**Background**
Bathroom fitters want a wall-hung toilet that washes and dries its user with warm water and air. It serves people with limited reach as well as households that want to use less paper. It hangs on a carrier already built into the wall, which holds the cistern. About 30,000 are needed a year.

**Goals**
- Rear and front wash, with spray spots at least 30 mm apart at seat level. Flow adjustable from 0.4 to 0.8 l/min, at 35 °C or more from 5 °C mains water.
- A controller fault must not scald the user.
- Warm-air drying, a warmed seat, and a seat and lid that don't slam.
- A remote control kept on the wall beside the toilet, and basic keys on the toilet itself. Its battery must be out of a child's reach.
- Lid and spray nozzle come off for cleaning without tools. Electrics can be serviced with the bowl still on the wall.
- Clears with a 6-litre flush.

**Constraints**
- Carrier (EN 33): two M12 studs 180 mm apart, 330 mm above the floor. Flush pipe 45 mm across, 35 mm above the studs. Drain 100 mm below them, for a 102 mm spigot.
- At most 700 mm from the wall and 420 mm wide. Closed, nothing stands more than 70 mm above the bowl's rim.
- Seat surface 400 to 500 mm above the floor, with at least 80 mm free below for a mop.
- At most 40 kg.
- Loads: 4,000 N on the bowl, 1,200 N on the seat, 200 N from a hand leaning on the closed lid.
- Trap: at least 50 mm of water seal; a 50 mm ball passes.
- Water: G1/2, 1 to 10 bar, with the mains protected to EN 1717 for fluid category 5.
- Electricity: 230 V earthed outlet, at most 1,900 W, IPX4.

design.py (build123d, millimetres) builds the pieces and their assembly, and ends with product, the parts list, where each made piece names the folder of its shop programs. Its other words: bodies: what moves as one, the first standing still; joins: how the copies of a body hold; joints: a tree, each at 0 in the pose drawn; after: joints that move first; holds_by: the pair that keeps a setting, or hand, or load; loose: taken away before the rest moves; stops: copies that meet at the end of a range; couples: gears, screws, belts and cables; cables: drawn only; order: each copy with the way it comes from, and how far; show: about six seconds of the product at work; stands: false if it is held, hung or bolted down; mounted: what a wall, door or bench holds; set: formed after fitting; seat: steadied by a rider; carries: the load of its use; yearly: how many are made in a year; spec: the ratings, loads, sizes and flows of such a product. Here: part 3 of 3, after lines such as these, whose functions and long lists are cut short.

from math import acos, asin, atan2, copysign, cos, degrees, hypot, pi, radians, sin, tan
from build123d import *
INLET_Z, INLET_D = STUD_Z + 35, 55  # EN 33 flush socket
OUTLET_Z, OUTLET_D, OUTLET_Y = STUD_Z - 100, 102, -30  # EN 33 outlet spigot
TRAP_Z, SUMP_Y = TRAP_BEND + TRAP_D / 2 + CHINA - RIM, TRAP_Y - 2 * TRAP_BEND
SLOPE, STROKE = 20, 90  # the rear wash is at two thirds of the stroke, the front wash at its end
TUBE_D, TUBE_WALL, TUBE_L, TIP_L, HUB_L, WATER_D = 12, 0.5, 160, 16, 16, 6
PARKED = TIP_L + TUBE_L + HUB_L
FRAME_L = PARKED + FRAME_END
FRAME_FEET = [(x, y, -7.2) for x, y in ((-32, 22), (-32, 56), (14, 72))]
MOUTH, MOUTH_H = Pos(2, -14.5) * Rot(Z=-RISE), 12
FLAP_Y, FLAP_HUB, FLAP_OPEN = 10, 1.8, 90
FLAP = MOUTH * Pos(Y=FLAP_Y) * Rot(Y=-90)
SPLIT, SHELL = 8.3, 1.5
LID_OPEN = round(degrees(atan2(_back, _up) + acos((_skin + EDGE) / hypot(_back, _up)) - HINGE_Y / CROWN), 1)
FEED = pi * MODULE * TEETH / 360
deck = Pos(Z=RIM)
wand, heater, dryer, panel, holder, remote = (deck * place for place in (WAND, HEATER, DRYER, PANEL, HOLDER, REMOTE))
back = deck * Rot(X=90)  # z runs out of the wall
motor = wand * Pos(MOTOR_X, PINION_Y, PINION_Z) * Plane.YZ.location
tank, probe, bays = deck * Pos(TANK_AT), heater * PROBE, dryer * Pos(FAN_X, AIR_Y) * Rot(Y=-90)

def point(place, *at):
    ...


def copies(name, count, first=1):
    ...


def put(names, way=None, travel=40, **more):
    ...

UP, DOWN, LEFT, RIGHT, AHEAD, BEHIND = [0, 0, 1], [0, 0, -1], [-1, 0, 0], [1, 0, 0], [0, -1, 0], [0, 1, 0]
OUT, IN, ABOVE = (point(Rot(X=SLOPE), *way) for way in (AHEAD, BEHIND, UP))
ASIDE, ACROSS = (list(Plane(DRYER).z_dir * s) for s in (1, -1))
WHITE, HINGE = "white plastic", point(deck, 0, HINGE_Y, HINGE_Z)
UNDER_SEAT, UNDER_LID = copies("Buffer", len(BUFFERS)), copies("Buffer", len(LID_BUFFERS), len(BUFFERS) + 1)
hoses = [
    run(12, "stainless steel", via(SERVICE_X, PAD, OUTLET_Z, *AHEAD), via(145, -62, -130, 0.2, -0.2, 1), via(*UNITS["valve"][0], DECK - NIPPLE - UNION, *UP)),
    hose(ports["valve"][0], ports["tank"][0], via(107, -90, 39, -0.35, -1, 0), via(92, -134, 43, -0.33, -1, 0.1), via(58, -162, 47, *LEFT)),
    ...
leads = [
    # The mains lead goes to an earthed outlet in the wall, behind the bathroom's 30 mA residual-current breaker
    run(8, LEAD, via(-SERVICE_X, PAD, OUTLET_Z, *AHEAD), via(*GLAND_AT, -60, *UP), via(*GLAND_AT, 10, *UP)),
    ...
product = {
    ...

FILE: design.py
    "joints": [  # the dampers slow the fall of lid and seat; the keys flex on their webs and have no joints
        {"name": "lid", "type": "hinge", "on": "bowl", "moves": "lid", "at": HINGE, "axis": LEFT, "range": [0, LID_OPEN]},
        {"name": "seat", "type": "hinge", "on": "bowl", "moves": "seat", "at": HINGE, "axis": LEFT, "range": [0, LID_OPEN], "after": {"lid": LID_OPEN}},
        {"name": "pinion", "type": "hinge", "on": "bowl", "moves": "pinion", "at": point(motor, 0, 0, 0), "axis": LEFT, "range": [0, STROKE / FEED]},
        {"name": "wand", "type": "slide", "on": "bowl", "moves": "wand", "at": point(wand, 0, 0, 0), "axis": OUT, "range": [0, STROKE]},
        {"name": "flap", "type": "hinge", "on": "bowl", "moves": "flap", "at": point(dryer * FLAP, 0, 0, 0), "axis": ACROSS, "range": [0, FLAP_OPEN], "holds_by": "load"},
        {"name": "remote", "type": "slide", "on": "bowl", "moves": "remote", "at": point(remote, 0, 0, SPLIT), "axis": UP, "range": [0, 80], "loose": True},
    ],
    "couples": [{"follows": "wand", "drive": "pinion", "ratio": FEED, "between": ["Carriage-1", "Pinion-1"]}],
    "stops": [{"joint": joint, "at": at, "between": pair} for joint, at, *pair in (
        ("lid", 0, UNDER_LID[0], "Seat top-1"), ("lid", LID_OPEN, "Lid-1", "Cover-1"), ("seat", 0, "Buffer-1", "Bowl-1"), ("seat", LID_OPEN, "Seat top-1", UNDER_LID[0]),
        ("wand", 0, "Carriage-1", "Wand frame-1"), ("wand", STROKE, "Carriage-1", "Wand frame-1"),
        ("flap", 0, "Dryer flap-1", "Dryer duct-1"), ("flap", FLAP_OPEN, "Dryer flap-1", "Dryer duct-1"))],
    "cables": hoses + leads,
    "order": [  # hoses and leads have no steps of their own, and go in just before their ties
        {"group": "seat", "steps": [
            put("Seat top-1"), put(["Seat heater-1", "Seat sensor-1"], DOWN), put("Seat thermistor-1", DOWN), put("Seat bottom-1", DOWN), put(UNDER_SEAT, DOWN),
            put("Keyed lid hinge-1", RIGHT), put(["Lid damper-1", "Lid damper shaft-1"], RIGHT), put("Plain lid hinge-1", LEFT), put(["Seat damper-1", "Seat damper shaft-1"], LEFT),
            put("Plug-1", LEFT), put("Plug-2", RIGHT)]},

        {"group": "lid", "steps": [put("Lid-1"), put(UNDER_LID, DOWN)]},
        {"group": "tip", "steps": [put("Wand tip-1"), put("Wand O-ring-1", IN)]},

        {"group": "drive", "steps": [put(["Motor-1", "Motor shaft-1"]), put("Pinion-1", RIGHT)]},
        {"group": "wand", "steps": [put("Carriage-1"), put("Wand O-ring-2", OUT, 90), put("Wand tube-1", OUT, 90)]},
        {"group": "wand module", "steps": [
            put("Wand frame-1"), put("Rinse elbow-1", ABOVE), put("@wand", ABOVE), put("Guide rod-1", IN, FRAME_L + 10), put("@tip", OUT),
            put("@drive", ABOVE), put(copies("Motor screw", 2), LEFT)]},
        {"group": "tank", "steps": [put("Tank-1"), put("Tank lid-1", UP)]},
        {"group": "heater", "steps": [put("Heater body-1"), put("Heater O-ring-1", LEFT), put("Heating element-1", LEFT, 80), put(copies("Element screw", 2), LEFT),
                                      put("Probe O-ring-1", UP), put("Water probe-1", UP), put("Probe screw-1", UP)]},
        {"group": "dryer", "steps": [put("Dryer duct-1"), *[put(name, ASIDE, 50) for name in ("Air heater-1", "Fan-1", "Air thermistor-1", "Dryer flap-1", "Duct cover-1")],
                                     put(copies("Duct screw", 2), ASIDE)]},
        {"group": "cover", "steps": [put("Cover-1"), put(["Side lens-1", "Side keys-1"], path=[[12, 0, 0], [0, 0, -40]]), put("Plug-3", AHEAD)]},
        {"group": "unit", "steps": [
            put("Base-1"), put("Well seal-1", DOWN), put("Deck gasket-1", DOWN, 50), put("Gland-1", DOWN), put("Gland nut-1", UP, 60),
            put(["Main board-1", "Side board-1"], UP, 60), put(copies("Board screw", 4), UP, 60),
            put("@wand module", UP, 100), put(copies("Frame screw", len(FRAME_FEET)), UP, 90), *[put(group, UP, 100) for group in ("@heater", "@tank", "@dryer")],
            put(["Inlet valve-1", "Flow meter-1", "Pump-1", "Diverter-1"], UP, 90), put(copies("Unit screw", 14), UP, 90),
            put(copies("Hose tie", 14), in_place="tied"), put("Hose union-1", DOWN), put("Well lid-1", UP, 60), put(copies("Well screw", 2), UP, 60),
            put("@seat", UP, 70), put(copies("Damper screw", 4), UP)]},
        {"group": "bowl", "steps": [put("Bowl-1"), *[put(name, path=[[0, -70, 0], [0, 0, 130]]) for name in ("Distributor seal-1", "Distributor-1")], put(copies("Expansion nut", 4), UP)]},
        # The bare bowl is hung first, and its nuts are tightened through the deck; the unit is fixed from above
        put(copies("Stud", 2)), put("Wall pad-1", AHEAD, 70), put(["Flush pipe-1", "Drain connector-1"], AHEAD, 70), put(["Inlet seal-1", "Outlet seal-1"], AHEAD, 70), put("@bowl", AHEAD, 70),
        *[put(copies(name, 2), path=[[0, -48, 0], [0, 0, 130]]) for name in ("Stud bush", "Stud washer", "Stud nut")],
        put("@unit", UP, 70), put(copies("Deck washer", 4), UP, 60), put(copies("Deck bolt", 4), UP, 90),
        put("@cover", UP, 70), put(copies("Cover screw", 2), AHEAD), put("@lid", path=[[0, -55, 0], [0, 0, 70]]),
        {"group": "remote", "steps": [put("Remote front-1"), put("Key mat-1", BEHIND), put("Remote board-1", BEHIND), put("Remote back-1", BEHIND),
                                      put(copies("Remote screw", 3), BEHIND), put("Cell door-1", BEHIND), put("Door screw-1", BEHIND)]},
        put("Holder-1", AHEAD), put(copies("Wall screw", 2), AHEAD, 60), put("@remote", UP, 80),
    ],
    "show": [{"move": {"lid": LID_OPEN}, "seconds": 1.3}, {"light": True, "seconds": 0.3}, {"move": {"pinion": STROKE / FEED}, "seconds": 1.3}, {"move": {"pinion": 0}, "seconds": 1.1},
             {"move": {"flap": 75}, "seconds": 0.5}, {"move": {"flap": 0}, "seconds": 0.4}, {"move": {"seat": LID_OPEN}, "seconds": 1.1}],
    "carries": [{"on": ["Seat top-1"], "newtons": 1200}, {"on": ["Lid-1"], "newtons": 200}, {"on": ["Bowl-1"], "newtons": 4000}],

    "spec": {
        "volts": 230, "watts": 1800, "ip": 24, "grams": 36000,
        "hot": {"Heating element-1": 110, "Air heater-1": 110, "Seat heater-1": 40},  # outer faces; the air heater's wire runs near 300 inside its sleeve
        "mates": [["Bowl-1", "holes 180"], ["Inlet valve-1", "G1/2"]],
        "work": [{"drive": "pinion", "by": "motor", "out": "wand", "travel": STROKE, "newtons": 2, "rated": 34}],
        "loads": [{"in": "Heater body-1", "bar": 1}],
        "flows": [{"of": "water", "bar": 0.1, "in": point(back, 0, INLET_Z, -25), "out": point(back, 0, OUTLET_Z, -25), "bore": 18},
                  {"of": "water", "bar": 0.02, "in": point(deck, 0, SUMP_Y, TRAP_Z), "out": point(back, 0, OUTLET_Z, -25), "bore": 50},
                  # Wash water comes by hose from the tank through flow meter, pump, heater and diverter; this is its last stretch
                  {"of": "water", "bar": 0.7, "in": point(wand, 0, PARKED - HUB_L / 2, 0), "out": point(wand, 0, TIP_L / 2, 0), "bore": 0.9},
                  {"of": "air", "bar": 0.002, "in": point(bays, 5, 5, 2), "out": point(dryer * MOUTH, 1, 0, 0), "open": {"flap": 75}, "bore": 5}],
    },
}
